We weld steel frames and pipework by hand and cannot find enough welders. We want to build and sell a floor-standing six-axis welding robot arm, complete with wire supply and torch.

1. Volume: 600 a year.
2. Payload: 10 kg in all, its centre up to 200 mm ahead of the wrist's bending axis and 50 mm off the torch's roll axis.
3. Weld joints 600 to 900 mm above the floor, out to 1,400 mm from the arm's turning axis, with the torch's roll axis upright and its tip turned to any side.
4. Turn at least 150° each way at the base and 180° each way at the torch.
5. Speed: 150°/s on the three main axes, 200°/s on the wrist axes.
6. Repeatability at the wire tip: ±0.1 mm.
7. The torch is given: 350 A, air-cooled, wire tip 390 mm ahead of its mounting face. Its cable is 18 mm thick, with a 28 mm front fitting. The cable must not catch on clamps and fixtures round the work.
8. Carry a standard 300 mm spool with 15 kg of 1.2 mm wire. Gas arrives by 8 mm hose.
9. Run from our existing cabinet, which has 200 V servo drives.
10. Welding-shop dust, spatter and splashes: drives and electrics to IP54.
11. Safety to ISO 10218-1. The arm holds its pose when power fails. The three main axes end on solid stops that hold even in a full-speed run with full load.
12. Restart without referencing after three months switched off.
13. Foot within 600 x 600 mm, on a concrete floor.
14. Mass up to 320 kg with a full spool.
15. Works cost up to 8,000 euros, without cabinet and welding supply.

---

**Reach sets the links and the pedestal**

With the torch's roll axis upright, its wire tip hangs about 520 mm below the wrist centre and 80 mm to one side. A joint 900 mm high therefore puts the wrist at 1,420 mm. I choose a 155 mm shoulder offset, a 614 mm lower arm, and a forearm 930 mm long and 200 mm above the elbow axis. Elbow to wrist is √(930² + 200²) = 951 mm.

The shoulder axis lies 450 mm above the arm's foot. Standing on the floor, the wrist would reach 155 + √(1,565² − 970²) = 1,380 mm, and a tip turned inward only 1,300 mm, which is too short. A 420 mm pedestal raises the shoulder to 870 mm, and the wrist reaches 155 + √(1,565² − 550²) = 1,620 mm, the tip at least 1,540 mm.

**What hangs on the shoulder**

The worst static case is the arm stretched level. With estimated link masses, J2 carries 9.81 × (34 × 0.25 + 27 × 0.61 + 14 × 1.32 + 4 × 1.57 + 10 × 1.77) ≈ 660 N m. J3 carries about 250 N m. These figures decide three things:

- **The spool stays on the turret.** With its hub it weighs 16 kg. On the elbow it would add 16 × 9.81 × 0.61 ≈ 96 N m. The feeder, under 5 kg, does ride on the elbow, close to the torch cable.
- **J3's motor sits at the elbow.** A parallel link could bring motor and reducer down to the shoulder, but that saves only 10.7 × 9.81 × 0.61 ≈ 64 N m. It adds a rod, its bearings and a limit on travel.
- **Iron below the elbow, aluminium beyond it.** Each kilogram in the fork costs J2 about 13 N m, so the forearm and elbow are A356. Base, turret and lower arm are ductile iron, for stiffness.

**Drives for six axes**

The main axes use bought cycloidal reducers with their own main bearings and seals. A size 32 strain wave unit is rated at 53 N m, far too little here. At 80 % efficiency:

- J1: 4.8 N m × 140 gives over 530 N m. The stretched arm has an inertia near 100 kg m², so the 1,600 N m peak brings it to speed in about 0.2 s.
- J2: 6.4 N m × 141 gives 720 N m, against 660.
- J3: 3.2 N m × 126 gives 320 N m, against 250.

J1 and J2 share one reducer size, which helps the cost. J4 has a hollow strain wave unit behind a 1.8 to 1 belt and gives 46 N m. J5 is limited by its size 17 unit to 31 N m. The load asks 10 × 9.81 × 0.206 ≈ 20 N m of either, plus a little for the wrist itself.

Every axis motor has a spring-applied brake. J2's holds 16 × 141 = 2,256 N m, over three times its load.

**A torch cable inside the forearm**

A cable slung outside the forearm would catch on fixtures, so it runs through J4, between the fork's prongs and out through J6. The way must pass the 28 mm fitting. J4's liner has a 37 mm bore, which leaves room for the wrist motors' leads beside it. The flange bore is 44 mm.

This rules out a motor behind the tool flange. A hollow strain wave unit like J4's does not fit either: it is 147 mm across, and the wrist housing is 108 mm. So J6's motor lies in the fork. It drives a belt (3 to 1), a bevel pair (1.6 to 1) and a ring gear round the cable (5.5 to 1), 26.4 to 1 in all. That gives 0.64 × 26.4 × 0.85 ≈ 14 N m, against 5 N m of load.

Play in these gears adds directly to the error at the wire tip. The spur mesh has 0.024 mm at 33 mm radius, the bevels 0.02 mm at 15 mm, divided by 5.5. Together that is about 0.001 rad. The wire tip lies 80 mm off the axis, so it can move 0.08 mm in total. An eccentric pin sets the spur mesh, shims set the bevels, and the spur flanks are ground after hardening.

**Twelve lines round a turning base**

J1's motor stands on the axis, so the supply lines cannot. They roll round the central pillar in two bands of six, with bends of 68 to 78 mm radius. One 15 mm welding cable would bend at only 5 diameters. Three thin lines share the current instead, and every line keeps at least 7.5 diameters.

From the turret a 20 mm harness climbs inside the hollow lower arm. Over J3 it bends to about 68 mm radius, only 3.4 diameters, so it is a sleeve round loose cores. The welding cable runs up the outside of the arm in saddles.

**Stops that give way before the castings**

J1's peak torque puts 1,600 / 0.149 = 10.7 kN on a 20 mm pin. With 41.5 mm of lever the bending stress is about 570 MPa, so the pin is tempered to 1,000 MPa. In a full-speed crash the pins of J1 and J3 are meant to bend and be renewed. I estimate that J1's absorbs 540 J, against 465 J in the loaded arm, and J3's 120 J, against about 105 J. The spinning rotor adds its own energy, and a motor that still drives adds its push over the bend, at J1 about 1,600 × 0.12 = 190 J and at J3 about 50 J. Both pins then fall short, so stronger ones, with seats to match, must be worked out.

J2's hardened pin takes 1,960 / 0.165 = 11.9 kN at its drive's peak torque. It has no such reserve for a crash. A longer pin that bends like J1's has no room, as the arm turns only 5 mm from the turret's stop blocks. Crushable steel buffers must go in front of those blocks, and J2 gives up some travel for them. Their crushing force and length have still to be worked out, for the fully loaded arm falling at full speed.

**Making 600 a year**

Permanent moulds for nine different castings, seven of them cored, would be hard to pay back at this volume, so the castings are sand-cast. They have 1.5° of draft on most walls and 2.5 mm of stock on most machined faces. The lower arm is one hollow casting with 6 mm walls, and it doubles as the cable duct.

Plates and brackets are laser-cut, with bends where needed. The pedestal is a sawn square tube between two welded plates. Gears and shafts are turned, their teeth hobbed, then hardened and ground. Gaskets are cut from sheet on steel-rule dies. Motors, reducers, bearings, belts, the bevel pair, connectors, feeder and torch are bought.

**Assembly and service**

The order is pedestal, base with its cable loops, J1 reducer, turret, J2 drive and lower arm. The elbow is built up separately and bolted on, then come neck and fork. The wrist is built on the bench, where bearing preload and spur mesh are set. Wrist motors, belts, covers, torch, feeder and reel follow.

A 5 mm gauge blade in matching notches sets each axis's zero. The encoder cell is changed from outside, under a screw cap. Belts are tensioned by sliding the motor plates.

**Check against the brief**

1. Volume: the processes suit 600 a year.
2. Payload: not shown yet. J2, the tightest axis, has only 8 % spare in the static sum, and that rests on estimated masses. J2's real load and the duty cycle are to be tested; above 720 N m it needs a bigger motor or lighter links.
3. Reach: met, at least 1,540 mm at the highest joint.
4. Travel: met, ±167° at the base and ±210° at the torch.
5. Speed: met by gearing, 169°/s on the main axes and at least 240°/s at the wrist. J4's motor turns fastest, at about 4,500 rpm of its 5,000.
6. Repeatability: to be tested. J6's play uses much of the allowance, and stays that small only if a gear shop grinds the spur flanks to 0.012 mm of runout.
7. Torch: met for size, as cable and fitting pass through forearm and wrist. The cable lies open between the prongs, so snagging there is to be tested, and a guard added if it catches. The 350 A pass J1 through 3 × 16 = 48 mm², whose heating in the tied bands is still to be calculated.
8. Wire and gas: met, the reel is drawn for the 300 mm spool of 15 kg, and the panel has a union for 8 mm hose.
9. Cabinet: met for voltage, the six axis motors are 200 V. Whether its drives suit their currents and encoders is to be checked.
10. IP54: to be tested on the arm. The feeder's motor, encoder and gas valve lie behind a vented cover, where they would miss it unless the bought unit is itself sealed. The feeder is therefore ordered with all three sealed to IP54, which may raise its price.
11. Safety: the brakes hold the pose. Conformity with ISO 10218-1 is to be assessed together with the cabinet. Crash stops on J1 and J3 fall short while the motor drives, and are to be strengthened, then tested. J2 misses the full-speed requirement as it stands.
12. Restart: met by calculation. 2.6 Ah / 0.3 mA is about 8,700 hours, against 2,200 in three months.
13. Foot: met, 520 mm square. Four M16 anchors are bonded 125 mm into the concrete; their pull in a hard stop needs a sum.
14. Mass: met by estimate, at 266 kg. Adding up the links gives a less favourable 287 kg, still inside the limit.
15. Cost: not costed, so the 8,000 euros stay open until quotes for castings and bought parts are added up. Shared reducers, sand castings and flat laser-cut parts serve it.

Two further points need care. The harness over J3 bends tightly and needs a life test before release; if cores break, its free length must grow. The turret's two eye bolts lie below the centre of mass, so the arm must be lifted folded, with a third sling at the elbow. Laid round the elbow, that sling could slip and let the arm tip, so the elbow housing has an eye bolt of its own. It points up with J2 at 20° and J3 at 80°. J5 at -100° and J6 at 180° then keep the torch above the arm's foot. Without pedestal and spool it then bears about 0.6 × 200 = 120 kg by estimated masses, and an M10 eye may bear 170 kg at a slant. The model still lacks J2's crushable buffers and the stronger pins of J1 and J3.

design.py (build123d, millimetres) builds the pieces and their assembly, and ends with product, the parts list, where each made piece names the folder of its shop programs. Its other words: bodies: what moves as one, the first standing still; joins: how the copies of a body hold; joints: a tree, each at 0 in the pose drawn; holds_by: the pair that keeps a setting, or hand, or load; couples: gears, screws, belts and cables; cables: drawn only; order: each copy with the way it comes from, and how far; show: about six seconds of the product at work; stands: false if it is held, hung or bolted down; mounted: what a wall, door or bench holds; yearly: how many are made in a year; spec: the ratings, loads, sizes and flows of such a product; drives: what moves each axis; tools: tool points with their payload; unit: two parts of one bought reducer or screw. Part 1 of 6:

FILE: design.py
"""Six-axis hollow-wrist arc welding arm, long forearm, on its pedestal, with wire feeder, reel and torch."""

import functools
import math
from bisect import bisect
from itertools import accumulate

from build123d import *


# Each link has its own frame: x forward, y to the robot's left, z up, with all axes at zero.
PX, PY, PZ = Vector(1, 0, 0), Vector(0, 1, 0), Vector(0, 0, 1)
NX, NY, NZ = -PX, -PY, -PZ

# Axes
PEDESTAL_HEIGHT = 420
SHOULDER_OFFSET, SHOULDER_HEIGHT = 155, 450
LOWER_ARM, ELBOW_OFFSET, FOREARM, FLANGE_FACE = 614, 200, 930, 100
POSE = {"J1": 22, "J2": 27, "J3": -3, "J4": -34, "J5": 112, "J6": 0}
RANGE = {"J1": (-167, 167), "J2": (-90, 155), "J3": (-150, 80), "J4": (-190, 190), "J5": (-105, 130), "J6": (-210, 210)}

# Castings, fits and threads
STOCK, DRAFT = 2.5, 1.5
PRESS, RING_FIT, SMALL_RING_FIT, PINION_RING_FIT = 0.04, 0.02, 0.005, 0.01  # interference of pressed hubs, and of the bearings' rings
PITCH = {3: 0.5, 4: 0.7, 5: 0.8, 6: 1.0, 8: 1.25, 10: 1.5, 12: 1.75, 16: 2.0}
CLEARANCE = {3: 3.4, 4: 4.5, 5: 5.5, 6: 6.6, 8: 9, 10: 11, 12: 13.5, 16: 18}
CAP_HEAD = {3: 5.5, 4: 7, 5: 8.5, 6: 10, 8: 13, 10: 16, 12: 18, 16: 24}
CAP_KEY = {3: 2.5, 4: 3, 5: 4, 6: 5, 8: 6, 10: 8, 12: 10, 16: 14}
PLUG_THREAD, PLUG_PITCH, PLUG_LENGTH = 10, 1, 8  # DIN 906 grease plugs
KEY_RISE = {3: 1.2, 4: 1.5, 5: 2, 6: 2.5}  # DIN 6885 keys: how far each width stands out of its shaft
SEAL_LEAD = 25  # DIN 3760: angle of the cone that leads a shaft into its lip seal

# Zero marks: at each joint a 5 mm gauge blade drops into a notch of both links, with the axis at 0 (J5 at 90)
MARK_WIDTH, MARK_DEPTH, MARK_LENGTH = 5, 6, 10
MARK_RADIUS = {"J1": 174, "J2": 107, "J3": 85, "J4": 80, "J5": 44, "J6": 34}  # of the notch's floor
BASE_MARK_PAD, BARREL_MARK_PAD, PRONG_MARK_PAD = (178, 50, 128, 141), (84, 24, 24), (56, 14, 6)  # outer radius and width, then bottom and top, or length

# Pedestal
FLOOR_PLATE, FLOOR_THICK, ANCHOR_SQUARE, JACK_SQUARE = 520, 16, 400, (330, 460)
COLUMN, COLUMN_WALL, COLUMN_CORNER = 200, 8, 16
TOP_PLATE, TOP_THICK = 340, 20

# Base
DRUM_D, DRUM_HEIGHT, DRUM_INSIDE, BASE_FLOOR = 338, 149, 314, 11
FOOT, FOOT_HEIGHT, FOOT_SQUARE, DOWEL_D = 330, 20, 270, 12  # four M16 through 18 mm holes, two 12 H7 dowels
BOX_BACK, BOX_WIDTH, BOX_HEIGHT, BOX_MOUTH = -255, 214, 136, (182, 104)
PILLAR_D, PILLAR_TOP, PILLAR_HOLLOW = 198, 112, (168, 76)
J1_STOP_RADIUS, STOP_POST, STOP_POCKET = 149, (46, 130), (22, 46)  # the post of the J1 stop pin: diameter and height; the room in which the pin bends
STOP_HEAD = (50, 80, 20, 100)  # the post's head: length, width, corner and bottom
SHELF_BRACKET = (123, 22, 42, 116)  # on that head: radius, length, width and bottom
FIXTURE_HOLE, FIXTURE_SINK, BASE_FIXTURE_PCD, ARM_FIXTURE_PCD = 9, 23, 256, 134  # holes by which the iron castings are bolted down for milling
PLATE_THICK, PLATE_MIDDLE = 4, 68
GASKET_SHEET, GASKET = 1.5, 1.2  # as cut, and as squeezed by a fifth
EARTH_LUG, J1_DRAIN = Vector(-234, 20, 26), Vector(-85, -47, 93)
DRAIN_ELBOW = (10, 18)  # how far its outlet stands off the pillar, and below the hole
SLIDE_RING, SLIDE_THICK = (210, 302), 3  # the ring on which the J1 loops roll
LOOP_RADIUS, LINE_PITCH, LOOP_LEGS, LOOP_ANCHOR, DECK_ANCHOR = 119, 10, 196, 145, 153  # degrees of a loop's two legs together, of its clamp on the base, and on the turret
LOOP_BAND, BAND_WALL = (3 * LINE_PITCH, 2 * LINE_PITCH), 1.5  # each loop is a band of six lines; what a clamp adds round it
LOOP_GUIDE, GUIDE_SHEET, GUIDE_TOP, GUIDE_WINDOW = 137, 1, 179, (41, 135)  # the wall round the loops: inner radius; its window's half angle and top
GUIDE_TABS, GUIDE_SCREW_ANGLES = (60, 5), (148, 166)  # place and width of its tabs, and places of its screws, in degrees
SHELF_INSIDE, SHELF_ANGLE, SHELF_THICK = 103, 39, 8
LOOP_CLAMP, LOOP_CLAMP_SCREW = (152, 22, 24), 145.5  # outer radius, width and height; radius of its screws
RING_TERMINAL_HOLE, RING_TERMINAL_B, RING_TERMINAL_T, RING_TERMINAL_F, RING_TERMINAL_H = 5.3, 9.5, 0.8, 7.3, 10.5  # earth tag: hole, ring, thickness, start and length of the sleeve
RING_TERMINAL_BARREL, RING_TERMINAL_BARRELL, RING_TERMINAL_SLEEVE = 4.0, 4.8, 4.9  # its barrel's diameter and length, and its sleeve's diameter
EARTH_WASHER = (5.3, 10, 0.6)  # DIN 6798 A, which bites into the bare face under the tag

# Cycloidal reducers, sizes 80 and 42: lengths count from the seat of the case flange toward the output; dowel: diameter, circle and angle
LARGE = dict(ratio=141, body=160, flange=189, thick=20, back=20, front=48, face=54, pcd=174, screw=8, screws=16, out=122, out_pcd=88, out_screw=12, out_screws=9, bore=39, shank=90, face_ring=66, dowel=(8, 88, 20))
SMALL = dict(ratio=126, body=132, flange=159, thick=18, back=24, front=33, face=40, pcd=146, screw=6, screws=16, out=104, out_pcd=76, out_screw=8, out_screws=9, bore=33, shank=70, face_ring=56, dowel=(6, 88, 20))
PILOT_RING_AT = -6  # the O-ring in the case's pilot

# Servo motors with brake and encoder
J1_MOTOR = dict(frame=130, length=170, flange=12, pilot=110, pcd=145, screw=8, shaft=22, reach=55, key=6, ring=118)
J2_MOTOR = dict(J1_MOTOR, length=178)
J3_MOTOR = dict(frame=110, length=132, flange=10, pilot=95, pcd=130, screw=8, shaft=19, reach=40, key=6, ring=100)
WRIST_MOTOR = dict(frame=60, length=98, flange=6, pilot=50, pcd=70, screw=4, shaft=11, reach=28, key=4)
J4_MOTOR = dict(WRIST_MOTOR, length=115, shaft=14, key=5)
GEAR_START, GEAR_HEAD = 10, 8  # input gears: distance from the motor's face, depth of the draw screw's head
CORD, CORD_GROOVE = 2, (2.8, 1.5)  # O-rings of the grease rooms: cord, groove width and depth

# J1 motor flange, which joins the turret to the reducer's carrier
J1_OUTPUT = PILLAR_TOP + LARGE["face"]
J1_FLANGE_D, J1_FLANGE_THICK, J1_HUB_D, J1_FLANGE_PCD, J1_MOTOR_FACE, J1_FLOOR = 202, 20, 166, 187, 215, 18
J1_FLANGE_BOTTOM, J1_HUB_PLAY = J1_OUTPUT - 4, 0.25
J1_OUTER_RING = 110  # the O-ring outside the carrier's screws, whose heads stand in the grease
DECK_UNDER = J1_FLANGE_BOTTOM + J1_FLANGE_THICK

# Turret
RIM_D, RIM_BOTTOM, RIM_INSIDE, DECK_TOP = 355, 152, 332, 197
V_RING = (332, 342, 6, 346, 4)  # as stretched from its free bore of 325: bore, outside and width of its body, outside and free height of its lip
TUB = [(190, 0, 0, 170), (300, 52, -8, 166), (380, 113, -26, 146), (470, 160, -62, 104)]  # z, centre x, centre y, radius
TUB_WALL, TUB_EDGE = 9, [(-35, 470), (-13, 470), (124, 294), (190, 280)]  # the sloping edge as y, z
TOWER_FACE, TOWER_WALL, TUB_BACK = -108, 15, 262
SHOULDER_D, J2_SEAT, J2_MOTOR_FACE = 230, -88, -35
TRAY = [(-185, 156, 30), (-185, -170, 32), (-40, -176, 26), (-84, 166, 20)]
TRAY_BOTTOM, TRAY_TOP = 178, 194
TUB_GAP = [(-85, 75, 25), (-220, 75, 25), (-220, -68, 25), (-85, -68, 25)]  # at the back the tub is open down to the deck, and drains over the tray
REEL_PAD, REEL_X, REEL_Z = 196, -135, 412
SHOULDER_LUG = (30, 20, 26, -10, -90)  # length, width, height, and its place from the J2 axis in x, and in y
J2_STOP_RADIUS, J2_STOP_FACE, J2_ABUTMENT = 165, -113, (105, 176, 70, 20)  # abutments: inner and outer radius, length, thickness
J1_LUG, J1_PAD = (141, 26, 163), (20, 17, 6)  # the turret's stop lug: inner radius, width and bottom; length, height and thickness of its pads
DECK_OPENING = [(-89.5, 51.5, 2), (-119, 64, 5), (-139, 16, 12)]  # its left half
DECK_COVER, DECK_COVER_EDGE, DECK_COVER_INSIDE, DECK_PAD = [(-81, 59), (-123, 77), (-155, 42)], 7.5, 88, 205  # the left half's screws; top of the raised pad under it
GLAND_X, GLAND_PITCH, GLAND_WINDOW, GLAND_WALL, GLAND_HEIGHT, GLAND_SCREW = -123, 11, (46, 52), 5, 16, 39  # its window passes the largest plug, which is 42 across
DECK_CLAMP, DECK_CLAMP_SCREW = 10, 8  # its width, and its screws from its middle
SLIT, LINE_GRIP = 0.2, 0.4  # slit rubber parts: the cut as drawn, and how much smaller their holes are than the lines
EYES = [(-186, -150, TRAY_TOP), (-10, 146, 292)]  # the arm is lifted folded, by these and a third on the elbow

# Lower arm: height above J2, back, front, outer side, inner side, fullness
ARM_PARTING, ARM_WALL = -150, 6
ARM = [(-106, -106, 106, -178, -122, 4), (20, -104, 103, -190, -120, 4), (70, -92, 88, -203, -120, 4), (130, -75, 63, -213, -123, 4), (200, -67, 48, -217, -128, 4), (300, -65, 44, -213, -128, 4),
       (400, -59, 46, -203, -120, 4), (490, -57, 55, -188, -106, 4), (560, -65, 66, -177, -101, 4), (600, -70, 70, -172, -100, 4), (684, -70, 70, -168, -100, 4)]
LOW_HUB_D, LOW_HUB_FACE, LOW_RECESS_FLOOR = 222, -111, -160
TOP_HUB_D, TOP_HUB_FACE, TOP_RECESS_FLOOR = 150, -90, -112
LOW_RECESS, TOP_RECESS = [(0, 0, 76), (-4, 92, 32)], [(0, LOWER_ARM, 52), (0, 540, 29)]
CLIP_POSTS, CLIP_POST_WIDTH = [(-3, -224, 180), (-3, -220, 455)], 22
ARM_CLAMPS = [(LOW_RECESS_FLOOR - STOCK, -190, 82), (TOP_RECESS_FLOOR - STOCK, -154, 560)]  # y of the floor, y of the cables, z
CLAMP_MIDDLE, CLAMP_STEP, CLAMP_SCREW, CLAMP_FOOT, CLAMP_WIDTH, HARNESS, THIN_CABLE = -6, 14.5, 19, 15, 14, 20, 8
J3_STOP_RADIUS, J3_STOP_ANGLES, J3_LUG, J3_LUG_TIP = 100, (11, 99), (33, 27), -60
J3_STOP_LOBE = [(J3_STOP_RADIUS - 1, -13, 19), (J3_STOP_RADIUS - 1, 13, 19), (72, 36, 8), (72, -36, 8)]  # ties each pin's seat into the elbow's drum
J3_LUG_STEP, J3_TONGUE, J3_RIB = -76, 14, (44, -128)  # the pins strike behind the step; the tongue bears the zero mark; the rib behind the lug: thickness, and y of its edge
ARM_RIB, ARM_EARTH = (14, -155), Vector(20, LOW_RECESS_FLOOR, -12)  # the rib behind the J2 stop pin: thickness, and y of its edge

# Elbow
ELBOW_D, J3_SEAT, ELBOW_LEFT, J3_MOTOR_FACE, J3_POCKET = 180, -54, 37, -10, 156
WEB, WEB_RIGHT, WEB_LEFT = [(0, 0, 84), (245, 160, 30), (140, 180, 26), (96, 133.5, -15), (-58, 104.5, 14)], 40, 34
WEB_HOLLOW = [(99, 14, 8), (224, 138, 10), (136, 142, 10), (96, 133, -25), (47, 93, 8), (0, 0, -88)]
BARREL = [(64, 110), (69, 160), (77, 235), (78, 300)]  # radius, x
ELBOW_BACK, ELBOW_FRONT, FEEDER_PAD = 110, 300, 116
ELBOW_EYE, EYE_PAD = Vector(-92, -19, -36), (30, 36, 36)  # the third lifting eye, which points up when the arm is folded; its pad along x, z and y
SIDE_BOX, SIDE_BOX_RIGHT, SIDE_BOX_WALL = [(70, 118, 32), (238, 128, 32), (238, 218, 32), (70, 218, 32)], 153, 7
REAR_MOUTH, REAR_THICK = (50, -50, -140, 104, 232), 6  # barrel radius; the box's left and right edge, bottom and top
ACCESSORY_HOLES = [(266, -124, z) for z in (158, 195)]
REAR_SCREWS = [(-122, 239), (-60, 240), (0, 257), (50, 228), (50, 172), (-80, 96), (-132, 98)]
REAR_OUTLINE = [(-55, 102, 12), (-35, 131, -8), (0, ELBOW_OFFSET, BARREL[0][0]), (-129, 223, 23), (-129, 114, 23)]
REAR_FACE = ELBOW_BACK - GASKET - REAR_THICK
REAR_SOCKETS = {"harness": (36, -102, 134), "J3": (20, -68, 152), "J5": (20, -68, 182), "J6": (20, -68, 212)}  # thread, y and z
ELBOW_BOX, ELBOW_BOX_AT, ELBOW_BOX_WALL, J4_LEAD_HOLE = (84, 126, 29), (-90, 169), 2.5, (-70, 126)  # the junction, outside the rear plate
ELBOW_CLAMP, ELBOW_CLAMP_FOOT = (-143, 18), 14.5  # y of the harness's clamp, and its screws from its middle

# J4 hollow strain wave unit, size 32: lengths count from the seat of its flange
J4_SEAT = 282
J4 = dict(ratio=50, flange=147, thick=11, pcd=132, screw=5, screws=12, body=115, back=32.5, front=20, face=25, out=97, out_pcd=64, out_screw=5, out_screws=12, bore=41, shaft=49, end=-39.5, end_d=60, end_pcd=51, dowel=(5, 84, 15))
J4_BELT_X, J4_PLATE_SEAT, J4_PULLEY_TUBE, J4_PULLEY_FACE = 126, 143, (65, 59), 9.6
LINER_D, LINER_WALL, LINER_END = 39, 1, 319
GUIDE_BORE, GUIDE_END = 52, 464  # the bush in the fork's root
POWER_LEAD, ENCODER_LEAD = 6, 5  # leads of the small motors
SMALL_PLUG, SMALL_SOCKET = (18, 7), (10, 5)  # their plugs: diameter and height, thread and its length
LEAD_CLAMP, LEAD_CLAMP_FOOT = (70, 80, -17), 2  # behind the liner's collar: start, end, and y of the leads
BUSH_COLLAR, BUSH_PLAY, LINER_BUSH_SEAT, FLANGE_BUSH_SEAT, FLANGE_BUSH_BORE = 2, 0.2, 54, 48, 40  # acetal bushes
COLLAR_D, COLLAR_THICK, COLLAR_PCD, COLLAR_MOUTH = 69, 12, 57, 48

# Toothed belts HTD 3M, 9 wide: teeth of the motor's pulley, of the driven pulley and of the belt
BELT_PITCH, BELT_WIDTH, BELT_BACK, BELT_LAND = 3, 9, 0.8, 0.38
BELT_TOOTH = [(0.35, 1.1), (0.65, 0.9), (0.85, 0.5), (1.0, 0)]
PULLEY_FACE, PULLEY_RIM, PULLEY_HUB, GROOVE_D, GROOVE_DEPTH = 10.4, 1.2, 6.5, 2.0, 1.3
J4_BELT, J5_BELT, J6_BELT = (40, 72, 131), (22, 22, 193), (22, 66, 272)
J4_MOTOR_DROP, WRIST_MOTOR_RISE = 33, 58
MOTOR_PLATE, MOTOR_PLATE_THICK = (104, 60, 40), 4
J4_PLATE = dict(screws=[(-42, 0), (42, -11), (42, 11)], way=90, slacken=2, tighten=2)  # which way its slots run, and how far it slides from the taut belt
WRIST_PLATE = dict(screws=[(-38, 0), (44, -11), (44, 11)], way=0, slacken=6.5, tighten=1.5)

# Neck and fork
NECK = [(74.5, 301.5), (73.6, 330), (70, 400), (68, 450)]  # radius, x
NECK_WALL, NECK_FLOOR, NECK_FRONT_WALL, NECK_BORES = 7, 319, 16, (50, 75)
FORK_ROOT, ROOT_WALL, ROOT_BORE, ROOT_PCD, ROOT_NOSE = 450, 16, 64, 90, 5  # the nose centres the fork in the neck
ROOT = [(444, -68, 68, 68, 2), (490, -67, 68, 67.5, 2.1), (530, -56, 69, 67, 2.5), (570, -33, 70, 66.5, 3.2), (610, -13, 70, 66, 4), (670, 14, 70, 62, 4.5)]  # x, bottom, top, half width, fullness
COVER = [(536, 20, 18), (660, -290, -298), (933, 0, 47), (690, -100, 200), (556, 70, 29)]  # circles that the outline runs round
PRONG_INSIDE, PRONG_FACE, COVER_FACE, COVER_WALL, COVER_EDGE = 52, 68, 90, 3.5, 9
COVER_SCREWS = [(528, 42), (637, 93), (637, 14), (801, 73), (790, -8), (891, 52), (888, -31), (974, 0)]
COVER_SCREW_SEAT, COVER_MIDDLE, COVER_RIM = 77, (748, 26), PRONG_FACE + GASKET - 1.5  # the rim as cast
COVER_BEVEL = (964, 33)  # where the bevel at its tip starts, and its angle
BAY_FLOOR, BAY_BACK, BAY_FRONT, BAY_HALF = (20, 26), (504, 510), (738, 746), 48  # the walls that shut the motors' bay
MOTOR_WINDOW, WRIST_PLATE_SEAT, WRIST_BELT_Y = (70, 64), 56, 78
ACCESS_D, LEAD_HOLE, RIBBED_LENGTH = 14, 22, 8  # holes in the bay's walls, for a driver and for the leads with their plugs

# J5 strain wave unit, size 17, high torque: lengths count from the seat of its flange toward the wrist
J5_SEAT = -59
J5 = dict(ratio=100, flange=78, thick=5, pcd=68, screw=4, screws=6, body=60, front=27, face=31, out=38, out_pcd=28, out_screw=5, out_screws=8, out_places=9, shaft=10, key=3, end=-25, dowel=(3, 32, 0))
PRESSURE_DISC = (38, 3)  # under the heads of its output screws

# Wrist
WRIST_D, WRIST_HALF, WRIST_FRONT, SLOT_HALF, SLOT_END = 98, 50, 66, 19, 42
WRIST_RIB, WRIST_PLUG = (12, 33, 6, 46), Vector(58, 0, 52)  # the rib on its top: diameter, y, start and end
HOUSING, HOUSING_CORNER, HOUSING_EDGE, HOUSING_FRONT, HOUSING_SCREWS = (100, 108), 12, 3, 95, (74, 80)
THIN_BEARING, SUPPORT_BEARING, PINION_BEARING, BEVEL_BEARING = (55, 72, 9), (60, 78, 10), (9, 17, 5), (10, 30, 14)  # 71811, 6812, 689, 3200
NEEDLE_BEARING_BORE, NEEDLE_BEARING_OD, NEEDLE_BEARING_L, NEEDLE_BEARING_NEEDLE, NEEDLE_BEARING_N, NEEDLE_BEARING_WALL = 10, 14, 10, 1.5, 18, 0.5  # HK1010
FLANGE_SEAL, GEAR_SEAL, TRUNNION_SEAL = (62, 75, 7), (50, 58, 4), (55, 63, 5)
FLANGE_BORE, FLANGE_SPIGOT, FLANGE_PCD, FLANGE_DOWEL = 44, 62, 56, 4  # tool face: eight M4 and a dowel at 22.5 degrees
FLANGE_BEARINGS, FLANGE_BACK, GEAR_SEAL_AT, GEAR_ROOM = (66, 77), 42.5, 45, 72
FLANGE_THREAD, FLANGE_PITCH, FLANGE_NUT, GEAR_SEAT = 52, 1, (57, 5), 57  # the nut's diameter and width; where the ring gear's seat begins
MODULE, PINION_TEETH, RING_TEETH, SHIFT, BACKLASH, GEAR_X = 1, 12, 66, 0.4, 0.012, (55, 65)  # each gear's share of the play, as the eccentric sets it
PINION_Y = MODULE * (PINION_TEETH + RING_TEETH) / 2
BEVEL_MODULE, BEVEL_TEETH, BEVEL_FACE, BEVEL_BACKLASH, BEVEL_ROOM = 1.25, (15, 24), 6, 0.01, 40  # as the shims set them; both meshes leave 3.4 arcmin at the flange
PINION_BEARINGS, PINION_END, BEVEL_BEARING_AT, BEVEL_END = (27.5, 43), 14.5, 56, 81
BEVEL_HUB, SHIM, DRAW_GAP, END_WASHER, WHEEL_SCREW_SEAT = 15, 0.5, 0.5, (14, 1.5), 8  # the gap lets an end screw draw its hub tight
GEAR_KEY, WHEEL_KEY, PULLEY_KEY = 3, 12, 10  # width and lengths of J6's keys
NEEDLE_FIT, SLEEVE_FIT = 0.015, 0.02  # N6 for the drawn cup, in a steel sleeve
TRUNNION, TRUNNION_PCD, TRUNNION_SEAT, SUPPORT_AT = (47.5, 71), 47, 59, 58
HOUSING_PINS, HOUSING_SCREW_SEAT, ECCENTRIC = (-16, 45), 84, (4, 8, 0.5)  # y and z of the pins; the eccentric's journal, head and throw

# Torch
ADAPTER_D, ADAPTER_FRONT, ADAPTER_BORE = 74, 130, 36
MOUNT = [(34, 130), (34, 133), (35.5, 133), (35.5, 141), (33.5, 141), (33.5, 168), (29, 182), (22, 186), (21, 222), (11, 224), (11, 230)]  # radius, x
ADAPTER_WINDOW, MOUNT_SPIGOT, TORCH_PLUG, NECK_NUT = 10, 4, 28, (21, 16)  # the torch cable's front fitting is 28 across, and passes through the liner beside the leads
MOUNT_SCREW_SEAT, ADAPTER_SCREW_SEAT, TORCH_SOCKET = 150, 109, 170
TORCH_D, TORCH_STRAIGHT, TORCH_BEND, TORCH_ANGLE, TORCH_END, NOZZLE, STICK_OUT = 17, 385, 70, 35, 35, (24, 68), 14

# Wire feeder and reel
FEEDER = (-248, -48, -66, 34, 240)  # back, front, right, left, top
FEEDER_SHEET, FEEDER_COVER_Y, FEEDER_COVER_Z, COVER_SHEET = 3, -88, (112, 232), 1.5
FEEDER_VENT, FEEDER_VENT_ROWS, FEEDER_VENT_STEP = (56, 6), (-3.5, -2.5, -1.5, -0.5, 2.5, 3.5), 13
INSULATOR, INSULATING_BUSH = 3, (9, 14, 2)  # the sheet under the feeder; shank, collar and collar height of its screws' bushes
BRACKET_FRONT, BRACKET_SIDE, BRACKET_FLANGE, BRACKET_CORNER = 45, 40, 34, 8
REEL_SHEET, REEL_WIDTH, REEL_BOTTOM, REEL_TOP, REEL_REACH, REEL_CORNER, REEL_LEAN = 6, 130, 204, 585, 305, 14, 20
REEL_D, REEL_THICK, REEL_HUB, WIRE_PACK, WIRE = 300, 100, 50, 244, 1.2  # D300 spool
REEL_GAP, REEL_STUD, CONDUIT, CONDUIT_HOLE, CONDUIT_FITTING, CONDUIT_BOOT = 10, 24, (5, 250), 12.5, 50, 100
FEEDER_OUTLET, FEEDER_KNOB = 5, (FEEDER[1], 20, 238)
FEEDER_WELD, FEEDER_GAS, FEEDER_SOCKET, FEEDER_PORT = Vector(FEEDER[1], -48, 184), Vector(FEEDER[0], -20, 140), Vector(FEEDER[0], -48, 168), 12

# Connector plate, as y and z
MAIN_CONNECTOR = dict(at=(68, 68), cutout=(35, 92), screws=(32, 103))  # heavy-duty housing size 16B
SIGNAL_CONNECTOR = dict(at=(18, 68), cutout=(35, 72), screws=(32, 83))  # size 10B
WELD_SOCKET, GAS_PORT, GREASE_PORT, BOARD_AT, BATTERY_AT = (-72, 35), (-42, 30), (-17, 30), (-48, 97), (-44, 60)
CELL, CELL_HOLDER, CELL_CAP = (14.5, 50.5), (22, 5), (18, 6, 7)  # IEC 14505; the holder's thread and flange; the cap's thread, its length and the head
BOARD, BOARD_CORNER, BOARD_HOLES, STANDOFF = (76, 40, 1.6), 2, (68, 32), 8

# Stops, anchors and cable fittings
# Each stop bears its drive's peak torque. In a crash at full speed the pins of J1 and J3 bend and are renewed; the castings only bed in at the mouths of their seats:
# J1's at 36 kN, taking 540 J in 26 degrees of bend; J3's at 27 kN, taking 120 J in 12 degrees.
BUFFER_D, BUFFER_LENGTH, STOP_PIN, STOP_DEPTH, BOND_GAP = 32, 24, (20, 52), 30, 0.02  # the pins are set in retaining compound
STOP_BOSS, OVERTRAVEL = 42, 3
J1_PIN, J3_PIN, J3_SLEEVE = (55, 50), (55, 40), 20  # lengths in the seat and out of it
ANCHOR_LENGTH, JUNCTION, JUNCTION_EAR = 42, (46, 234, 36), 14
MOTOR_SOCKETS, SOCKET_FLANGE, SOCKET_THREAD, PLUG_BODY = (28, 20), 4, 12, 20  # threads of the power and the encoder socket; a plug is as high as its thread and PLUG_BODY
JUNCTION_SOCKETS = {"harness": (36, -91), "feeder": (20, -45), "signal": (28, -4), "power": (36, 45)}  # thread, and y from the box's middle
JUNCTION_OUTLETS, OUTLET = [(x, y) for y in (104, 82) for x in (10, -10)], (16, 14)  # glands of the J1 and J2 leads: places, diameter and height
WELD_CABLE, CLIP_LOOP, CLIP_REACH = 15, 21, 17

# The lines of the left (1) and right (-1) J1 loop: outer and inner layer, each from the pillar outward
LOOP_LINES = {1: [[("J3 power", 8), ("J1 power", 10), ("J2 power", 10)], [("feeder", 8), ("brakes", 8), ("wrist power", 9)]],
              -1: [[("weld", 9), ("weld", 9), ("weld", 9)], [("signal", 9), ("signal", 9), ("gas", 8)]]}

# Bought steel pulleys: bore, key, hub diameter and length; an M4 set screw on the key holds them endwise
SET_SCREW, SET_SCREW_AT = 5, -9.6
MOTOR_PULLEY = dict(teeth=J5_BELT[0], bore=WRIST_MOTOR["shaft"], key=WRIST_MOTOR["key"], hub=(24, PULLEY_HUB))
J4_MOTOR_PULLEY = dict(teeth=J4_BELT[0], bore=J4_MOTOR["shaft"], key=J4_MOTOR["key"], hub=(28, PULLEY_HUB))
J5_PULLEY = dict(teeth=J5_BELT[1], bore=J5["shaft"], key=J5["key"], hub=(23, PULLEY_HUB))
J6_PULLEY = dict(teeth=J6_BELT[1], bore=BEVEL_BEARING[0], key=GEAR_KEY, hub=(BEVEL_HUB, 1.6), washer_at=BEVEL_END + DRAW_GAP - WRIST_BELT_Y)  # held by an end screw instead

# ---------------------------------------------------------------- frames and patterns


def face(origin, out):
    """The plane at origin that looks along out."""
    return Plane(Vector(origin), x_dir=PY if abs(Vector(out).X) > 0.9 else PX, z_dir=out)


def seated(origin, out, turn=0):
    return face(origin, out).location * Rot(0, 0, turn)


def bolt_circle(centre, out, pcd, count, start=0):
    return [face(centre, out).from_local_coords(Vector(pcd / 2, 0).rotate(Axis.Z, start + 360 * k / count)) for k in range(count)]


def corners(centre, out, width, height):
    return [face(centre, out).from_local_coords((u * width / 2, v * height / 2)) for u, v in ((1, 1), (-1, 1), (-1, -1), (1, -1))]


def shifted(points, way):
    return [Vector(p) + way for p in points]


def polar(radius, angle, z):
    return Vector(radius, 0, z).rotate(Axis.Z, angle)


def pitch_radius(teeth):
    return teeth * BELT_PITCH / (2 * math.pi)


def belt_span(belt):
    """The distance between the pulleys at which the belt is taut."""
    r1, r2, span = pitch_radius(belt[0]), pitch_radius(belt[1]), belt[2] * BELT_PITCH / 2
    for _ in range(20):
        a = math.asin((r1 - r2) / span)
        span = (belt[2] * BELT_PITCH - r1 * (math.pi + 2 * a) - r2 * (math.pi - 2 * a)) / (2 * math.cos(a))
    return span


ON_BASE = Pos(0, 0, PEDESTAL_HEIGHT) * Rot(0, 0, -90)
ON_TURRET = ON_BASE * Rot(0, 0, POSE["J1"])
ON_ARM = ON_TURRET * Pos(SHOULDER_OFFSET, 0, SHOULDER_HEIGHT) * Rot(0, POSE["J2"], 0)
ON_ELBOW = ON_ARM * Pos(0, 0, LOWER_ARM) * Rot(0, POSE["J3"], 0)
ON_FORK = ON_ELBOW * Pos(0, 0, ELBOW_OFFSET) * Rot(POSE["J4"], 0, 0)
ON_WRIST = ON_FORK * Pos(FOREARM, 0, 0) * Rot(0, POSE["J5"], 0)
ON_FLANGE = ON_WRIST * Rot(POSE["J6"], 0, 0)


def on_j2(y):
    return Vector(SHOULDER_OFFSET, y, SHOULDER_HEIGHT)


def on_j4(x):
    return Vector(x, 0, ELBOW_OFFSET)


def on_j5(y):
    return Vector(FOREARM, y, 0)


def case_screws(unit, seat_at, out):
    return bolt_circle(seat_at, out, unit["pcd"], unit["screws"])


def output_screws(unit, seat_at, out):
    """Where the circle has a place more than screws, the dowel has the first."""
    return bolt_circle(seat_at, out, unit["out_pcd"], unit.get("out_places", unit["out_screws"]))[-unit["out_screws"]:]


def output_dowel(unit, seat_at, out):
    _, pcd, angle = unit["dowel"]
    return bolt_circle(seat_at, out, pcd, 1, angle)[0]


def motor_screws(motor, face_at, out, start=45):
    return bolt_circle(face_at, out, motor["pcd"], 4, start)


# Where the screws, plugs and belt motors stand, each in the frame of its link
FOOT_SCREWS = corners((0, 0, 0), PZ, FOOT_SQUARE, FOOT_SQUARE)
FOOT_DOWELS = [Vector(FOOT_SQUARE / 2 + 8, side * (FOOT_SQUARE / 2 - 32), 0) for side in (1, -1)]
BASE_FIXTURE, ARM_FIXTURE = bolt_circle((0, 0, 0), NZ, BASE_FIXTURE_PCD, 4, 45), bolt_circle((0, LOW_RECESS_FLOOR, 0), NY, ARM_FIXTURE_PCD, 6)
ARM_TOP_FIXTURE = [Vector(x, TOP_HUB_FACE, LOWER_ARM - 62) for x in (-9, 9)]  # in the solid hub
ANCHORS = corners((0, 0, 0), PZ, ANCHOR_SQUARE, ANCHOR_SQUARE)
BOX_SCREWS = [Vector(BOX_BACK, y, PLATE_MIDDLE + side * 59) for y in (-96, -10, 96) for side in (-1, 1)]
DECK_SCREWS = bolt_circle((0, 0, DECK_UNDER), PZ, J1_FLANGE_PCD, 12, 15)
DECK_DOWEL, ROOT_DOWEL = Vector(0, J1_FLANGE_PCD / 2, DECK_UNDER), Vector(FORK_ROOT, 0, -ROOT_PCD / 2)
COVER_TOP = DECK_PAD + GASKET + PLATE_THICK
DECK_COVER_SCREWS = [Vector(x, side * y, DECK_PAD) for side in (1, -1) for x, y in DECK_COVER[::side]]
DECK_CLAMP_SCREWS = [polar(LOOP_RADIUS + u, side * DECK_ANCHOR, COVER_TOP) for side in (1, -1) for u in (-DECK_CLAMP_SCREW, DECK_CLAMP_SCREW)]
GLAND_SCREWS = [Vector(GLAND_X, side * GLAND_SCREW, COVER_TOP) for side in (1, -1)]
LOOP_FLOOR = BASE_FLOOR + SLIDE_THICK
SHELF_SCREWS = [Vector(-SHELF_BRACKET[0], side * (SHELF_BRACKET[2] / 2 - 9), DRUM_HEIGHT) for side in (1, -1)]
GUIDE_SCREWS = [(polar(LOOP_GUIDE, side * a, DRUM_HEIGHT + SHELF_THICK / 2), polar(1, side * a, 0)) for side in (1, -1) for a in GUIDE_SCREW_ANGLES]  # place and way out
LOOP_CLAMP_HOLES = [(LOOP_CLAMP_SCREW, side * LOOP_CLAMP[1] / 4) for side in (1, -1)]
LOOP_CLAMP_SCREWS = [Vector(*p, BASE_FLOOR).rotate(Axis.Z, side * LOOP_ANCHOR) for side in (1, -1) for p in LOOP_CLAMP_HOLES]
J2_STOP = Vector(0, J2_STOP_FACE, J2_STOP_RADIUS)
J3_STOPS = [Vector(J3_STOP_RADIUS, J3_SEAT, 0).rotate(Axis.Y, -a) for a in J3_STOP_ANGLES]
J1_STOP = Vector(-J1_STOP_RADIUS, 0, STOP_POST[1])
J2_PLUG, J3_PLUG = Vector(SHOULDER_OFFSET, -52, SHOULDER_HEIGHT + 104), Vector(-ELBOW_D / 2 + 3, -19, 0)
J1_PLUG_WAY = polar(1, 135, 0)
J1_PLUG = J1_PLUG_WAY * (J1_HUB_D / 2) + PZ * (J1_MOTOR_FACE - 10)
CLAMP_SCREWS = [Vector(CLAMP_SCREW, floor, z) for floor, _, z in ARM_CLAMPS]
CLIP_SCREWS = [Vector(p) + PX * side * CLIP_REACH for p in CLIP_POSTS for side in (1, -1)]
REEL_HOOD = Pos(REEL_X, 0, REEL_TOP) * Rot(0, -REEL_LEAN, 0)  # the top of the reel bracket, which leans back
REEL_SCREWS = corners((REEL_X, REEL_PAD, 238), PY, 84, 36)
TURRET_BLOCK = Vector(-192, 13, TRAY_TOP)
TURRET_BLOCK_SCREWS = [TURRET_BLOCK + PY * side * (JUNCTION[1] + JUNCTION_EAR) / 2 for side in (-1, 1)]
PAD_SCREWS = corners((-5, -3, FEEDER_PAD), PZ, 70, 40)
FEEDER_SCREWS = corners(((FEEDER[0] + FEEDER[1]) / 2 - 22, (FEEDER[2] + FEEDER[3]) / 2, FEEDER_PAD), NZ, 110, 64)
FEEDER_COVER_SCREWS = [Vector(x, FEEDER_COVER_Y, sum(FEEDER_COVER_Z) / 2) for x in (FEEDER[0] + 14, FEEDER[1] - 14)]
ROOT_SCREWS = bolt_circle((FORK_ROOT, 0, 0), PX, ROOT_PCD, 6)
ACCESS_HOLES, LEAD_HOLES = ([Vector(wall[1], p.Y, p.Z) for p in ROOT_SCREWS if p.Z > BAY_FLOOR[1]] for wall in (BAY_FRONT, BAY_BACK))
TRUNNION_SCREWS = bolt_circle((0, WRIST_HALF, 0), PY, TRUNNION_PCD, 6, 30)
BEVEL_PLUG = Vector(3 - WRIST_D / 2, PINION_Y, 0)
J6_SCREWS = corners((WRIST_FRONT, 0, 0), PX, *HOUSING_SCREWS)
J6_PIVOT, J6_ECCENTRIC = (Vector(WRIST_FRONT, HOUSING_PINS[0], side * HOUSING_PINS[1]) for side in (1, -1))
TOOL_SCREWS = bolt_circle((0, 0, FLANGE_FACE), PZ, FLANGE_PCD, 8)
TOOL_DOWEL, MOUNT_DOWEL = polar(FLANGE_PCD / 2, 22.5, FLANGE_FACE), polar(FLANGE_PCD / 2, 202.5, ADAPTER_FRONT)
MOUNT_SCREWS = bolt_circle((0, 0, ADAPTER_FRONT), PZ, FLANGE_PCD, 4, 67.5)
J4_MOTOR_AT = Vector(J4_PLATE_SEAT, -math.sqrt(belt_span(J4_BELT) ** 2 - J4_MOTOR_DROP**2), ELBOW_OFFSET - J4_MOTOR_DROP)
J5_MOTOR_AT = Vector(FOREARM - math.sqrt(belt_span(J5_BELT) ** 2 - WRIST_MOTOR_RISE**2), -WRIST_PLATE_SEAT, WRIST_MOTOR_RISE)
J6_MOTOR_AT = Vector(FOREARM - math.sqrt(belt_span(J6_BELT) ** 2 - WRIST_MOTOR_RISE**2), WRIST_PLATE_SEAT, WRIST_MOTOR_RISE)
J4_MOTOR_PLACE, J5_MOTOR_PLACE, J6_MOTOR_PLACE = seated(J4_MOTOR_AT, NX, -90), seated(J5_MOTOR_AT, NY), seated(J6_MOTOR_AT, PY)


def plate_screws(plate, place=Location(), z=0):
    return [(place * Pos(u, v, z)).position for u, v in plate["screws"]]


def slide_middle(plate):
    """How far the middle of a motor plate's travel lies from its place with the belt taut."""
    return polar((plate["slacken"] - plate["tighten"]) / 2, plate["way"], 0)


# ---------------------------------------------------------------- shapes


def contour(plane, circles, inset=0.0):
    """The outline that runs counter-clockwise round circles (u, v, radius); a negative radius is a hollow."""
    circles = [(Vector(u, v), r - inset) for u, v, r in circles]
    normals = []
    for (a, ra), (b, rb) in zip(circles, circles[1:] + circles[:1]):
        normals.append((b - a).normalized().rotate(Axis.Z, -math.degrees(math.acos((ra - rb) / (b - a).length))))
    edges = []
    for k, (centre, r) in enumerate(circles):
        before, after, (next_centre, next_r) = normals[k - 1], normals[k], circles[(k + 1) % len(circles)]
        turn = math.degrees(math.atan2(before.cross(after).Z, before.dot(after))) % 360 - 360 * (r < 0)
        edges.append(Edge.make_three_point_arc(centre + before * r, centre + before.rotate(Axis.Z, turn / 2) * r, centre + after * r))
        edges.append(Edge.make_line(centre + after * r, next_centre + after * next_r))
    return plane * Face(Wire(edges))


def oblong(width, height, radius, u=0, v=0):
    """The circles of a rectangle with round corners."""
    return [(u + a * (width / 2 - radius), v + b * (height / 2 - radius), radius) for a, b in ((1, 1), (-1, 1), (-1, -1), (1, -1))]


def drafted(plane, circles, height, edge=0.0, inset=0.0, draft=DRAFT):
    """A block with draft that rises from plane (a negative height: below it), its far edge rounded."""
    lean = abs(height) * math.tan(math.radians(draft))
    block = Solid.make_loft([contour(plane, circles, inset).outer_wire(), contour(plane.offset(height), circles, inset + lean).outer_wire()], ruled=True)
    if edge:
        far = max(block.faces(), key=lambda f: (f.center() - plane.origin).dot(plane.z_dir) * height)
        block = block.fillet(edge, far.edges())
    return block


def prism(plane, circles, height, inset=0.0):
    return Solid.extrude(contour(plane, circles, inset), plane.z_dir * height)


def rod(origin, out, d, length):
    return Solid.make_cylinder(d / 2, length, face(origin, out))


def boss(origin, out, d, length, edge=0.0):
    """A round boss with draft, d across at its root."""
    cone = Solid.make_cone(d / 2, d / 2 - length * math.tan(math.radians(DRAFT)), length, face(origin, out))
    return cone.fillet(edge, [min(cone.edges().filter_by(GeomType.CIRCLE), key=lambda e: e.radius)]) if edge else cone


def block(x, y, z):
    """A box between the given bounds."""
    return Solid.make_box(x[1] - x[0], y[1] - y[0], z[1] - z[0], Plane((x[0], y[0], z[0])))


def spun(points, origin=(0, 0, 0), out=PZ):
    """The solid that a closed outline of (radius, height) sweeps about out."""
    outline = Face(Wire.make_polygon([(r, 0, h) for r, h in points]))
    return face(origin, out) * Solid.revolve(outline, 360, Axis.Z)


def sector(inner, outer, angles, z):
    """The part of a ring about Z between two angles and two heights."""
    outline = Face(Wire.make_polygon([polar(r, angles[0], h) for r, h in ((inner, z[0]), (outer, z[0]), (outer, z[1]), (inner, z[1]))]))
    return Solid.revolve(outline, angles[1] - angles[0], Axis.Z)


def flowing(points, origin, out):
    """A round body whose radius flows through (radius, height)."""
    line = [Vector(r, 0, h) for r, h in points]
    ends = [line[-1], Vector(0, 0, line[-1].Z), Vector(0, 0, line[0].Z), line[0]]
    outline = Face(Wire([Edge.make_spline(line), *(Edge.make_line(a, b) for a, b in zip(ends, ends[1:]))]))
    return face(origin, out) * Solid.revolve(outline, 360, Axis.Z)


def section(x, y0, y1, z0, z1, n, mid, slope):
    """The outline across X at x: y0 to y1 wide at height mid, z0 to z1 high. n: 2 an ellipse, 6 nearly square. Both halves lean in from mid by slope."""
    y, half, edges = (y0 + y1) / 2, (y1 - y0) / 2, []
    for high in (z1 - mid, z0 - mid):
        lean = min(slope * abs(high), 0.6 * half)
        turns = [k * math.pi / 200 for k in range(201)]
        rise = [abs(math.sin(t)) ** (2 / n) if 0 < k < 200 else 0 for k, t in enumerate(turns)]
        fine = [Vector(x, y + (half - lean * r) * math.copysign(abs(math.cos(t)) ** (2 / n), math.cos(t)), mid + high * r) for t, r in zip(turns, rise)]
        run = [0, *accumulate((b - a).length for a, b in zip(fine, fine[1:]))]
        spots = [(bisect(run, s := run[-1] * k / 12) - 1, s) for k in range(1, 12)]
        points = [fine[0], *(fine[i] + (fine[i + 1] - fine[i]) * ((s - run[i]) / (run[i + 1] - run[i])) for i, s in spots), fine[-1]]
        ways = [Vector(0, -lean, way * high).normalized() * (run[-1] / 12) for way in (1, -1)]
        edges.append(Edge.make_spline(points, ways, parameters=list(range(13)), scale=False))
    return Wire(edges)


def barrel_end(row, depth):
    """Rows that close a body in a barrel about Z."""
    x, y0, y1, z0, z1, n, mid = row
    y, rows = (y0 + y1) / 2, []
    for f in (0.12, 0.2, 0.3, 0.4, 0.5, 0.6, 0.7, 0.8, 0.87, 0.93, 0.97, 0.99, 1):
        g = 1 - (1 - f) ** 4 * 1.3
        rows.append((x + depth * (1 - math.sqrt(1 - f * f)), y + (y0 - y) * f, y + (y1 - y) * f, mid + (z0 - mid) * g, mid + (z1 - mid) * g, n, mid))
    return rows


def even(rows):
    """Rows at even steps, on curves that pass through the given ones and never overshoot them."""
    steps = [math.hypot(b[0] - a[0], max(abs(v - u) for u, v in zip(a[1:5], b[1:5]))) for a, b in zip(rows, rows[1:])]
    rates = [[(v - u) / h for u, v in zip(a, b)] for a, b, h in zip(rows, rows[1:], steps)]
    slopes = [rates[0], *([2 * p * q / (p + q) if p * q > 0 else 0 for p, q in zip(a, b)] for a, b in zip(rates, rates[1:])), rates[-1]]
    out, count = [], min(max(round(sum(steps) / 20), 12), 40)
    for i in range(count):
        s, k = i * sum(steps) / (count - 1), 0
        while k < len(steps) - 1 and s > steps[k]:
            s, k = s - steps[k], k + 1
        t, h = s / steps[k], steps[k]
        out.append([(1 + 2 * t) * (1 - t) ** 2 * a + t * (1 - t) ** 2 * h * p + t * t * (3 - 2 * t) * b + t * t * (t - 1) * h * q for a, b, p, q in zip(rows[k], rows[k + 1], slopes[k], slopes[k + 1])])
    return out


def body(rows, plane, wall=0.0, barrels=None):
    """A smooth solid along the plane's X through rows (x, y0, y1, z0, z1, n, mid), with draft from mid; with wall, the room inside it."""
    rows = [(x, y0 + wall, y1 - wall, z0 + wall, z1 - wall, n, mid) for x, y0, y1, z0, z1, n, mid in rows]
    if barrels:
        rows = barrel_end(rows[0], barrels[0]) + rows[1:-1] + barrel_end(rows[-1], -barrels[1])[::-1]
    rows = even(rows)
    near = [(rows[max(k - 1, 0)], rows[min(k + 1, len(rows) - 1)]) for k in range(len(rows))]
    steep = [min(math.hypot(1, max(abs(b[1] - a[1]), abs(b[2] - a[2])) / (b[0] - a[0])), 4) for a, b in near]
    return Solid.make_loft([plane * section(*r, math.tan(math.radians(DRAFT)) * s) for r, s in zip(rows, steep)])


# ---------------------------------------------------------------- machined features
# Each is cut from the part that is being built, and entered in operations, from which the programs are written.
# "out" points from the work toward the tool; "stock" is how far above its plane a cut begins.

operations = []


def cut(solids, **operation):
    operations.append(operation)
    add(solids, mode=Mode.SUBTRACT, clean=False)


def flat(name, centre, out, width, height, stock=STOCK + 1, corner=10):
    cut(prism(face(centre, out), oblong(width, height, corner), stock), kind="flat", name=name, at=[Vector(centre)], out=out, width=width, height=height, stock=stock, corner=corner)


def side_face(name, start, end, out, depth):
    """A wall that the side of an end mill faces; its foot runs from start to end, with the metal on the right."""
    start, end = Vector(start), Vector(end)
    stock = out.cross(end - start).normalized() * (STOCK + 1)
    cut(Solid.extrude(Face(Wire.make_polygon([start, end, end + stock, start + stock])), out * depth), kind="wall", name=name, at=[start, end], out=out, depth=depth)


def seat(name, centre, out, d, depth=0.0, stock=STOCK + 1, lead=0.0, fit=False):
    """A round face or bore; lead is the chamfer at its mouth."""
    mouth = [(d / 2, -lead), (d / 2 + lead, 0), (d / 2 + lead, stock)] if lead else [(d / 2, stock)]
    cut(spun([(0, -depth), (d / 2, -depth), *mouth, (0, stock)], centre, out), kind="seat", name=name, at=[Vector(centre)], out=out, d=d, depth=depth, stock=stock, lead=lead, fit=fit or bool(lead))


def ring_cut(name, centre, out, inner, outer, depth, lead=0.0):
    """A ring groove, or the step round a spigot."""
    top = [(inner / 2 - lead, 0.1), (inner / 2 - lead, 0), (inner / 2, -lead)] if lead else [(inner / 2, 0.1)]
    cut(spun([(inner / 2, -depth), (outer / 2, -depth), (outer / 2, 0.1), *top], centre, out), kind="ring", name=name, at=[Vector(centre)], out=out, inner=inner, outer=outer, depth=depth, lead=lead)


def back_face(name, centre, out, d, width, through, fit=False):
    """A face or seat on the far side of a wall, reached through its bore."""
    cut(rod(centre, -out, d, width), kind="back", name=name, at=[Vector(centre)], out=out, d=d, width=width, through=through, fit=fit)


def line_bore(name, centre, out, d, depth):
    """A roughed bore in a far wall, brought to size in line with the bores of the near one."""
    cut(rod(centre, -out, d, depth), kind="line", name=name, at=[Vector(centre)], out=out, d=d, depth=depth)


def lead_in(name, centre, out, d, lead):
    cut(spun([(0, 0), (d / 2 + lead, 0), (d / 2 - lead, -2 * lead), (0, -2 * lead)], centre, out), kind="mouth", name=name, at=[Vector(centre)], out=out, d=d, lead=lead)


def zero_mark(mouth, out, outward, length=MARK_LENGTH, depth=MARK_DEPTH):
    """A notch in the edge of a face; mouth is where its floor meets that face."""
    size = (length, MARK_WIDTH) if abs(face(mouth, out).x_dir.dot(outward)) > 0.9 else (MARK_WIDTH, length)
    flat("zero mark", Vector(mouth) + outward * length / 2 - out * depth, out, *size, depth + 0.5, 2)


def dowel_hole(at, out, d):
    """Takes the free half of a dowel that is twice as long as it is thick."""
    drilled("dowel", [at], out, d, d + 1, reamed=True)


def ring_groove(bore, centre, out):
    ring_cut("O-ring groove", centre, out, bore + CORD - CORD_GROOVE[0], bore + CORD + CORD_GROOVE[0], CORD_GROOVE[1])


def spot_faces(name, points, out, d, stock=STOCK + 1):
    """Counterbores and spot faces; the points lie on their floors."""
    cut([rod(p, out, d, stock) for p in points], kind="spot", name=name, at=[Vector(p) for p in points], out=out, d=d, stock=stock)


def drill_point(d, depth, angle=140):
    return [(d / 2, -depth), (0, -depth - d / 2 / math.tan(math.radians(angle / 2)))]


def drilled(name, points, out, d, depth, reamed=False):
    shape = [(0, 0.1), (d / 2, 0.1), *([(d / 2, -depth), (d / 2 - 0.1, -depth), *drill_point(d - 0.2, depth + 1)] if reamed else drill_point(d, depth))]
    cut([spun(shape, p, out) for p in points], kind="ream" if reamed else "drill", name=name, at=[Vector(p) for p in points], out=out, d=d, depth=depth)

def jig_reamed(name, at, out, d, depth):
    """A blind hole that is drilled with a twist drill, and reamed to its floor."""
    cut(spun([(0, 0.1), (d / 2, 0.1), (d / 2, -depth), *drill_point(d - 0.2, depth, 118)], at, out), kind="ream", name=name, at=[Vector(at)], out=out, d=d, depth=depth - 1)


def tapped(name, points, out, size, depth, pitch=None, drill_depth=None):
    pitch = pitch or PITCH[size]
    core, drill_depth = round(size - pitch, 2), drill_depth or depth + 2 * pitch
    shape = [(0, 0.1), (size / 2, 0.1), (size / 2, -depth), (core / 2, -depth), *drill_point(core, drill_depth)]
    cut([spun(shape, p, out) for p in points], kind="tap", name=name, at=[Vector(p) for p in points], out=out, size=size, pitch=pitch, d=core, depth=depth, drill_depth=drill_depth)


def fixture_holes(points, out, depth, sink=0):
    """Drilled in a jig into the raw casting; the points lie on the finished face."""
    mouth = [(sink / 2, 0.1), (sink / 2, 0), (FIXTURE_HOLE / 2, (FIXTURE_HOLE - sink) / 2)] if sink else [(FIXTURE_HOLE / 2, STOCK + 1)]
    shape = [(0, mouth[0][1]), *mouth, *drill_point(FIXTURE_HOLE, depth)]
    cut([spun(shape, p, out) for p in points], kind="fixture", at=shifted(points, out * STOCK), out=out, d=FIXTURE_HOLE, depth=depth + STOCK, sink=sink and sink + 2 * STOCK)


def countersunk(name, points, out, size, depth):
    """For ISO 10642 screws, whose heads lie just under the face."""
    r, mouth = CLEARANCE[size] / 2, round(2.24 * size + 0.2, 1)
    shape = [(0, 0.1), (mouth / 2, 0.1), (mouth / 2, 0), (r, r - mouth / 2), *drill_point(2 * r, depth)]
    cut([spun(shape, p, out) for p in points], kind="drill", name=name, at=[Vector(p) for p in points], out=out, d=2 * r, depth=depth, sink=mouth)


def grease_hole(name, points, out, length, sunk=0):
    tapped(name, points, out, PLUG_THREAD, PLUG_LENGTH + sunk + 2, PLUG_PITCH, length)


def stepped(start, steps, lead, inside=False, cones=None):
    """The line of (radius, z) along steps of (diameter, end), with a chamfer on each corner that stands out; cones: the seal tracks, each with the diameter at which its lead-in starts."""
    line, way = [], 1 if inside else -1
    for k, (d, end) in enumerate(steps):
        before, after = (steps[j][0] if 0 <= j < len(steps) else d + way * 99 for j in (k - 1, k + 1))
        a, b = (lead if (other - d) * way >= 4 * lead else 0 for other in (before, after))
        if d in (cones or {}):
            line += [(cones[d] / 2, start), (d / 2, start + (d - cones[d]) / 2 / math.tan(math.radians(SEAL_LEAD)))]
        else:
            line += [(d / 2 + way * a, start), (d / 2, start + a)] if a else [(d / 2, start)]
        line += [(d / 2, end - b), (d / 2 + way * b, end)] if b else [(d / 2, end)]
        start = end
    return line


def turned(start, outside, inside=(), lead=0.5, cones=None):
    """A turned body along Z from start, by its outside and inside steps of (diameter, end)."""
    outer, inner = stepped(start, outside, lead, cones=cones), stepped(start, inside, lead, True)
    operations.append(dict(kind="turn", outer=outer, inner=inner))
    add(spun(outer + (inner[::-1] or [(0, outside[-1][1]), (0, start)])))


def gear_outline(teeth, shift):
    """Involute teeth of 20 degrees, the first on +x."""
    pitch_r, angle = MODULE * teeth / 2, math.radians(20)
    base, tip, root = pitch_r * math.cos(angle), pitch_r + MODULE * (1 + shift), pitch_r - MODULE * (1.25 - shift)
    half = (MODULE * (math.pi / 2 + 2 * shift * math.tan(angle)) - BACKLASH) / (2 * pitch_r) + math.tan(angle) - angle
    radii = [max(base, root) + (tip - max(base, root)) * k / 4 for k in range(5)]
    flank = [(r, math.degrees(half - math.tan(a := math.acos(base / r)) + a)) for r in radii]
    edges = []
    for k in range(teeth):
        at = 360 * k / teeth
        rising, falling = ([polar(r, at + side * a, 0) for r, a in flank] for side in (-1, 1))
        foot, heel, next_foot = polar(root, at - flank[0][1], 0), polar(root, at + flank[0][1], 0), polar(root, at + 360 / teeth - flank[0][1], 0)
        if base > root:
            edges += [Edge.make_line(foot, rising[0]), Edge.make_line(falling[0], heel)]
        edges += [Edge.make_spline(rising), Edge.make_three_point_arc(rising[-1], polar(tip, at, 0), falling[-1]), Edge.make_spline(falling[::-1]), Edge.make_three_point_arc(heel, polar(root, at + 180 / teeth, 0), next_foot)]
    return Face(Wire(edges))


def gear_teeth(teeth, shift):
    """Cuts the gaps into a blank that stands between the heights GEAR_X."""
    plane = Plane.XY.offset(GEAR_X[0])
    gaps = Face(Wire.make_circle(MODULE * (teeth / 2 + 3))).cut(gear_outline(teeth, shift).scale(1.0001))
    add(Solid.extrude(plane * gaps.faces()[0], PZ * (GEAR_X[1] - GEAR_X[0])), mode=Mode.SUBTRACT)


# ---------------------------------------------------------------- pedestal


def make_floor_plate():
    with BuildPart() as plate:
        with BuildSketch():
            RectangleRounded(FLOOR_PLATE, FLOOR_PLATE, 20)
            with Locations(ANCHORS):
                Circle(CLEARANCE[16] / 2, mode=Mode.SUBTRACT)
            with GridLocations(JACK_SQUARE[1], JACK_SQUARE[0], 2, 2):  # holes for the jack screws
                Circle(8, mode=Mode.SUBTRACT)
        extrude(amount=FLOOR_THICK)
    return plate.part


def make_column():
    with BuildPart() as column:
        with BuildSketch():
            RectangleRounded(COLUMN, COLUMN, COLUMN_CORNER)
            RectangleRounded(COLUMN - 2 * COLUMN_WALL, COLUMN - 2 * COLUMN_WALL, COLUMN_CORNER - COLUMN_WALL, mode=Mode.SUBTRACT)
        extrude(amount=PEDESTAL_HEIGHT - FLOOR_THICK - TOP_THICK)
    return column.part


def make_top_plate():
    with BuildPart() as plate:
        with BuildSketch():
            RectangleRounded(TOP_PLATE, TOP_PLATE, 20)
            Circle(20, mode=Mode.SUBTRACT)  # vents the column
        extrude(amount=TOP_THICK)
        tapped("base screws", shifted(FOOT_SCREWS, PZ * TOP_THICK), PZ, 16, TOP_THICK + 4)
        drilled("base dowels", shifted(FOOT_DOWELS, PZ * TOP_THICK), PZ, DOWEL_D, TOP_THICK + 2, reamed=True)
    return plate.part


# ---------------------------------------------------------------- base


@functools.cache
def base_skin():
    ground = Plane.XY.offset(-STOCK)
    with BuildPart() as skin:
        add(drafted(ground, oblong(FOOT, FOOT, 30), FOOT_HEIGHT + 2 * STOCK, 3))
        add(boss(ground.origin, PZ, DRUM_D + 2, DRUM_HEIGHT + 2 * STOCK))
        add(drafted(ground, oblong(200, BOX_WIDTH + 6, 12, BOX_BACK + 80), BOX_HEIGHT + STOCK, 6))  # connector box
        add(block((-400, BOX_BACK - STOCK), (-200, 200), (-10, 200)), mode=Mode.SUBTRACT)
    return skin.part


def base_mark_pad():
    radius, width, bottom, top = BASE_MARK_PAD
    return drafted(face((DRUM_INSIDE / 2 + 2, 0, (bottom + top) / 2), PX), oblong(width, top - bottom, 3), radius - DRUM_INSIDE / 2 - 2, 1)


def pillar_hollow():
    return boss((0, 0, -20), PZ, PILLAR_HOLLOW[0] + 4, PILLAR_HOLLOW[1] + 20, 8)


@functools.cache
def base_room():
    """The cable room round the pillar, the connector box, the grease well and the hollow under the pillar."""
    top, well = DRUM_HEIGHT + 20, LARGE["body"] / 2 - STOCK
    with BuildPart() as room:
        add(spun([(0, PILLAR_TOP - LARGE["back"] - 4), (well, PILLAR_TOP - LARGE["back"] - 4), (well, PILLAR_TOP + STOCK), (PILLAR_D / 2 - 1, PILLAR_TOP + STOCK), (PILLAR_D / 2 + 1, BASE_FLOOR),
                  (DRUM_INSIDE / 2, BASE_FLOOR), (DRUM_INSIDE / 2 - 2, top), (0, top)]))
        fillet(room.edges().group_by(Axis.Z)[0].filter_by(GeomType.CIRCLE), 6)
        add(prism(face((BOX_BACK - 20, 0, PLATE_MIDDLE), PX), oblong(*BOX_MOUTH, 8), 160))
        add(prism(face((BOX_BACK + 16, 0, PLATE_MIDDLE + 2), PX), oblong(BOX_WIDTH - 18, BOX_HEIGHT - 22, 6), 68))
        *head, bottom = STOP_HEAD  # the stop pin's post ties the floor to the drum and the box's roof
        add([rod((J1_STOP.X, 0, 0), PZ, STOP_POST[0], bottom), prism(Plane.XY.offset(bottom), oblong(*head, J1_STOP.X), J1_STOP.Z + STOCK - bottom)], mode=Mode.SUBTRACT)
        radius, length, width, bottom = SHELF_BRACKET
        add(prism(Plane.XY.offset(bottom), oblong(length, width, 5, -radius), DRUM_HEIGHT + STOCK - bottom), mode=Mode.SUBTRACT)
        add(rod(J1_DRAIN, NX, 20, 20))  # a flat for the drain
        add(prism(face(EARTH_LUG + NX * STOCK, PX), [(0, 0, 7), (-5, -16, 2), (5, -16, 2)], 20), mode=Mode.SUBTRACT)
        add(pillar_hollow())
    return room.part
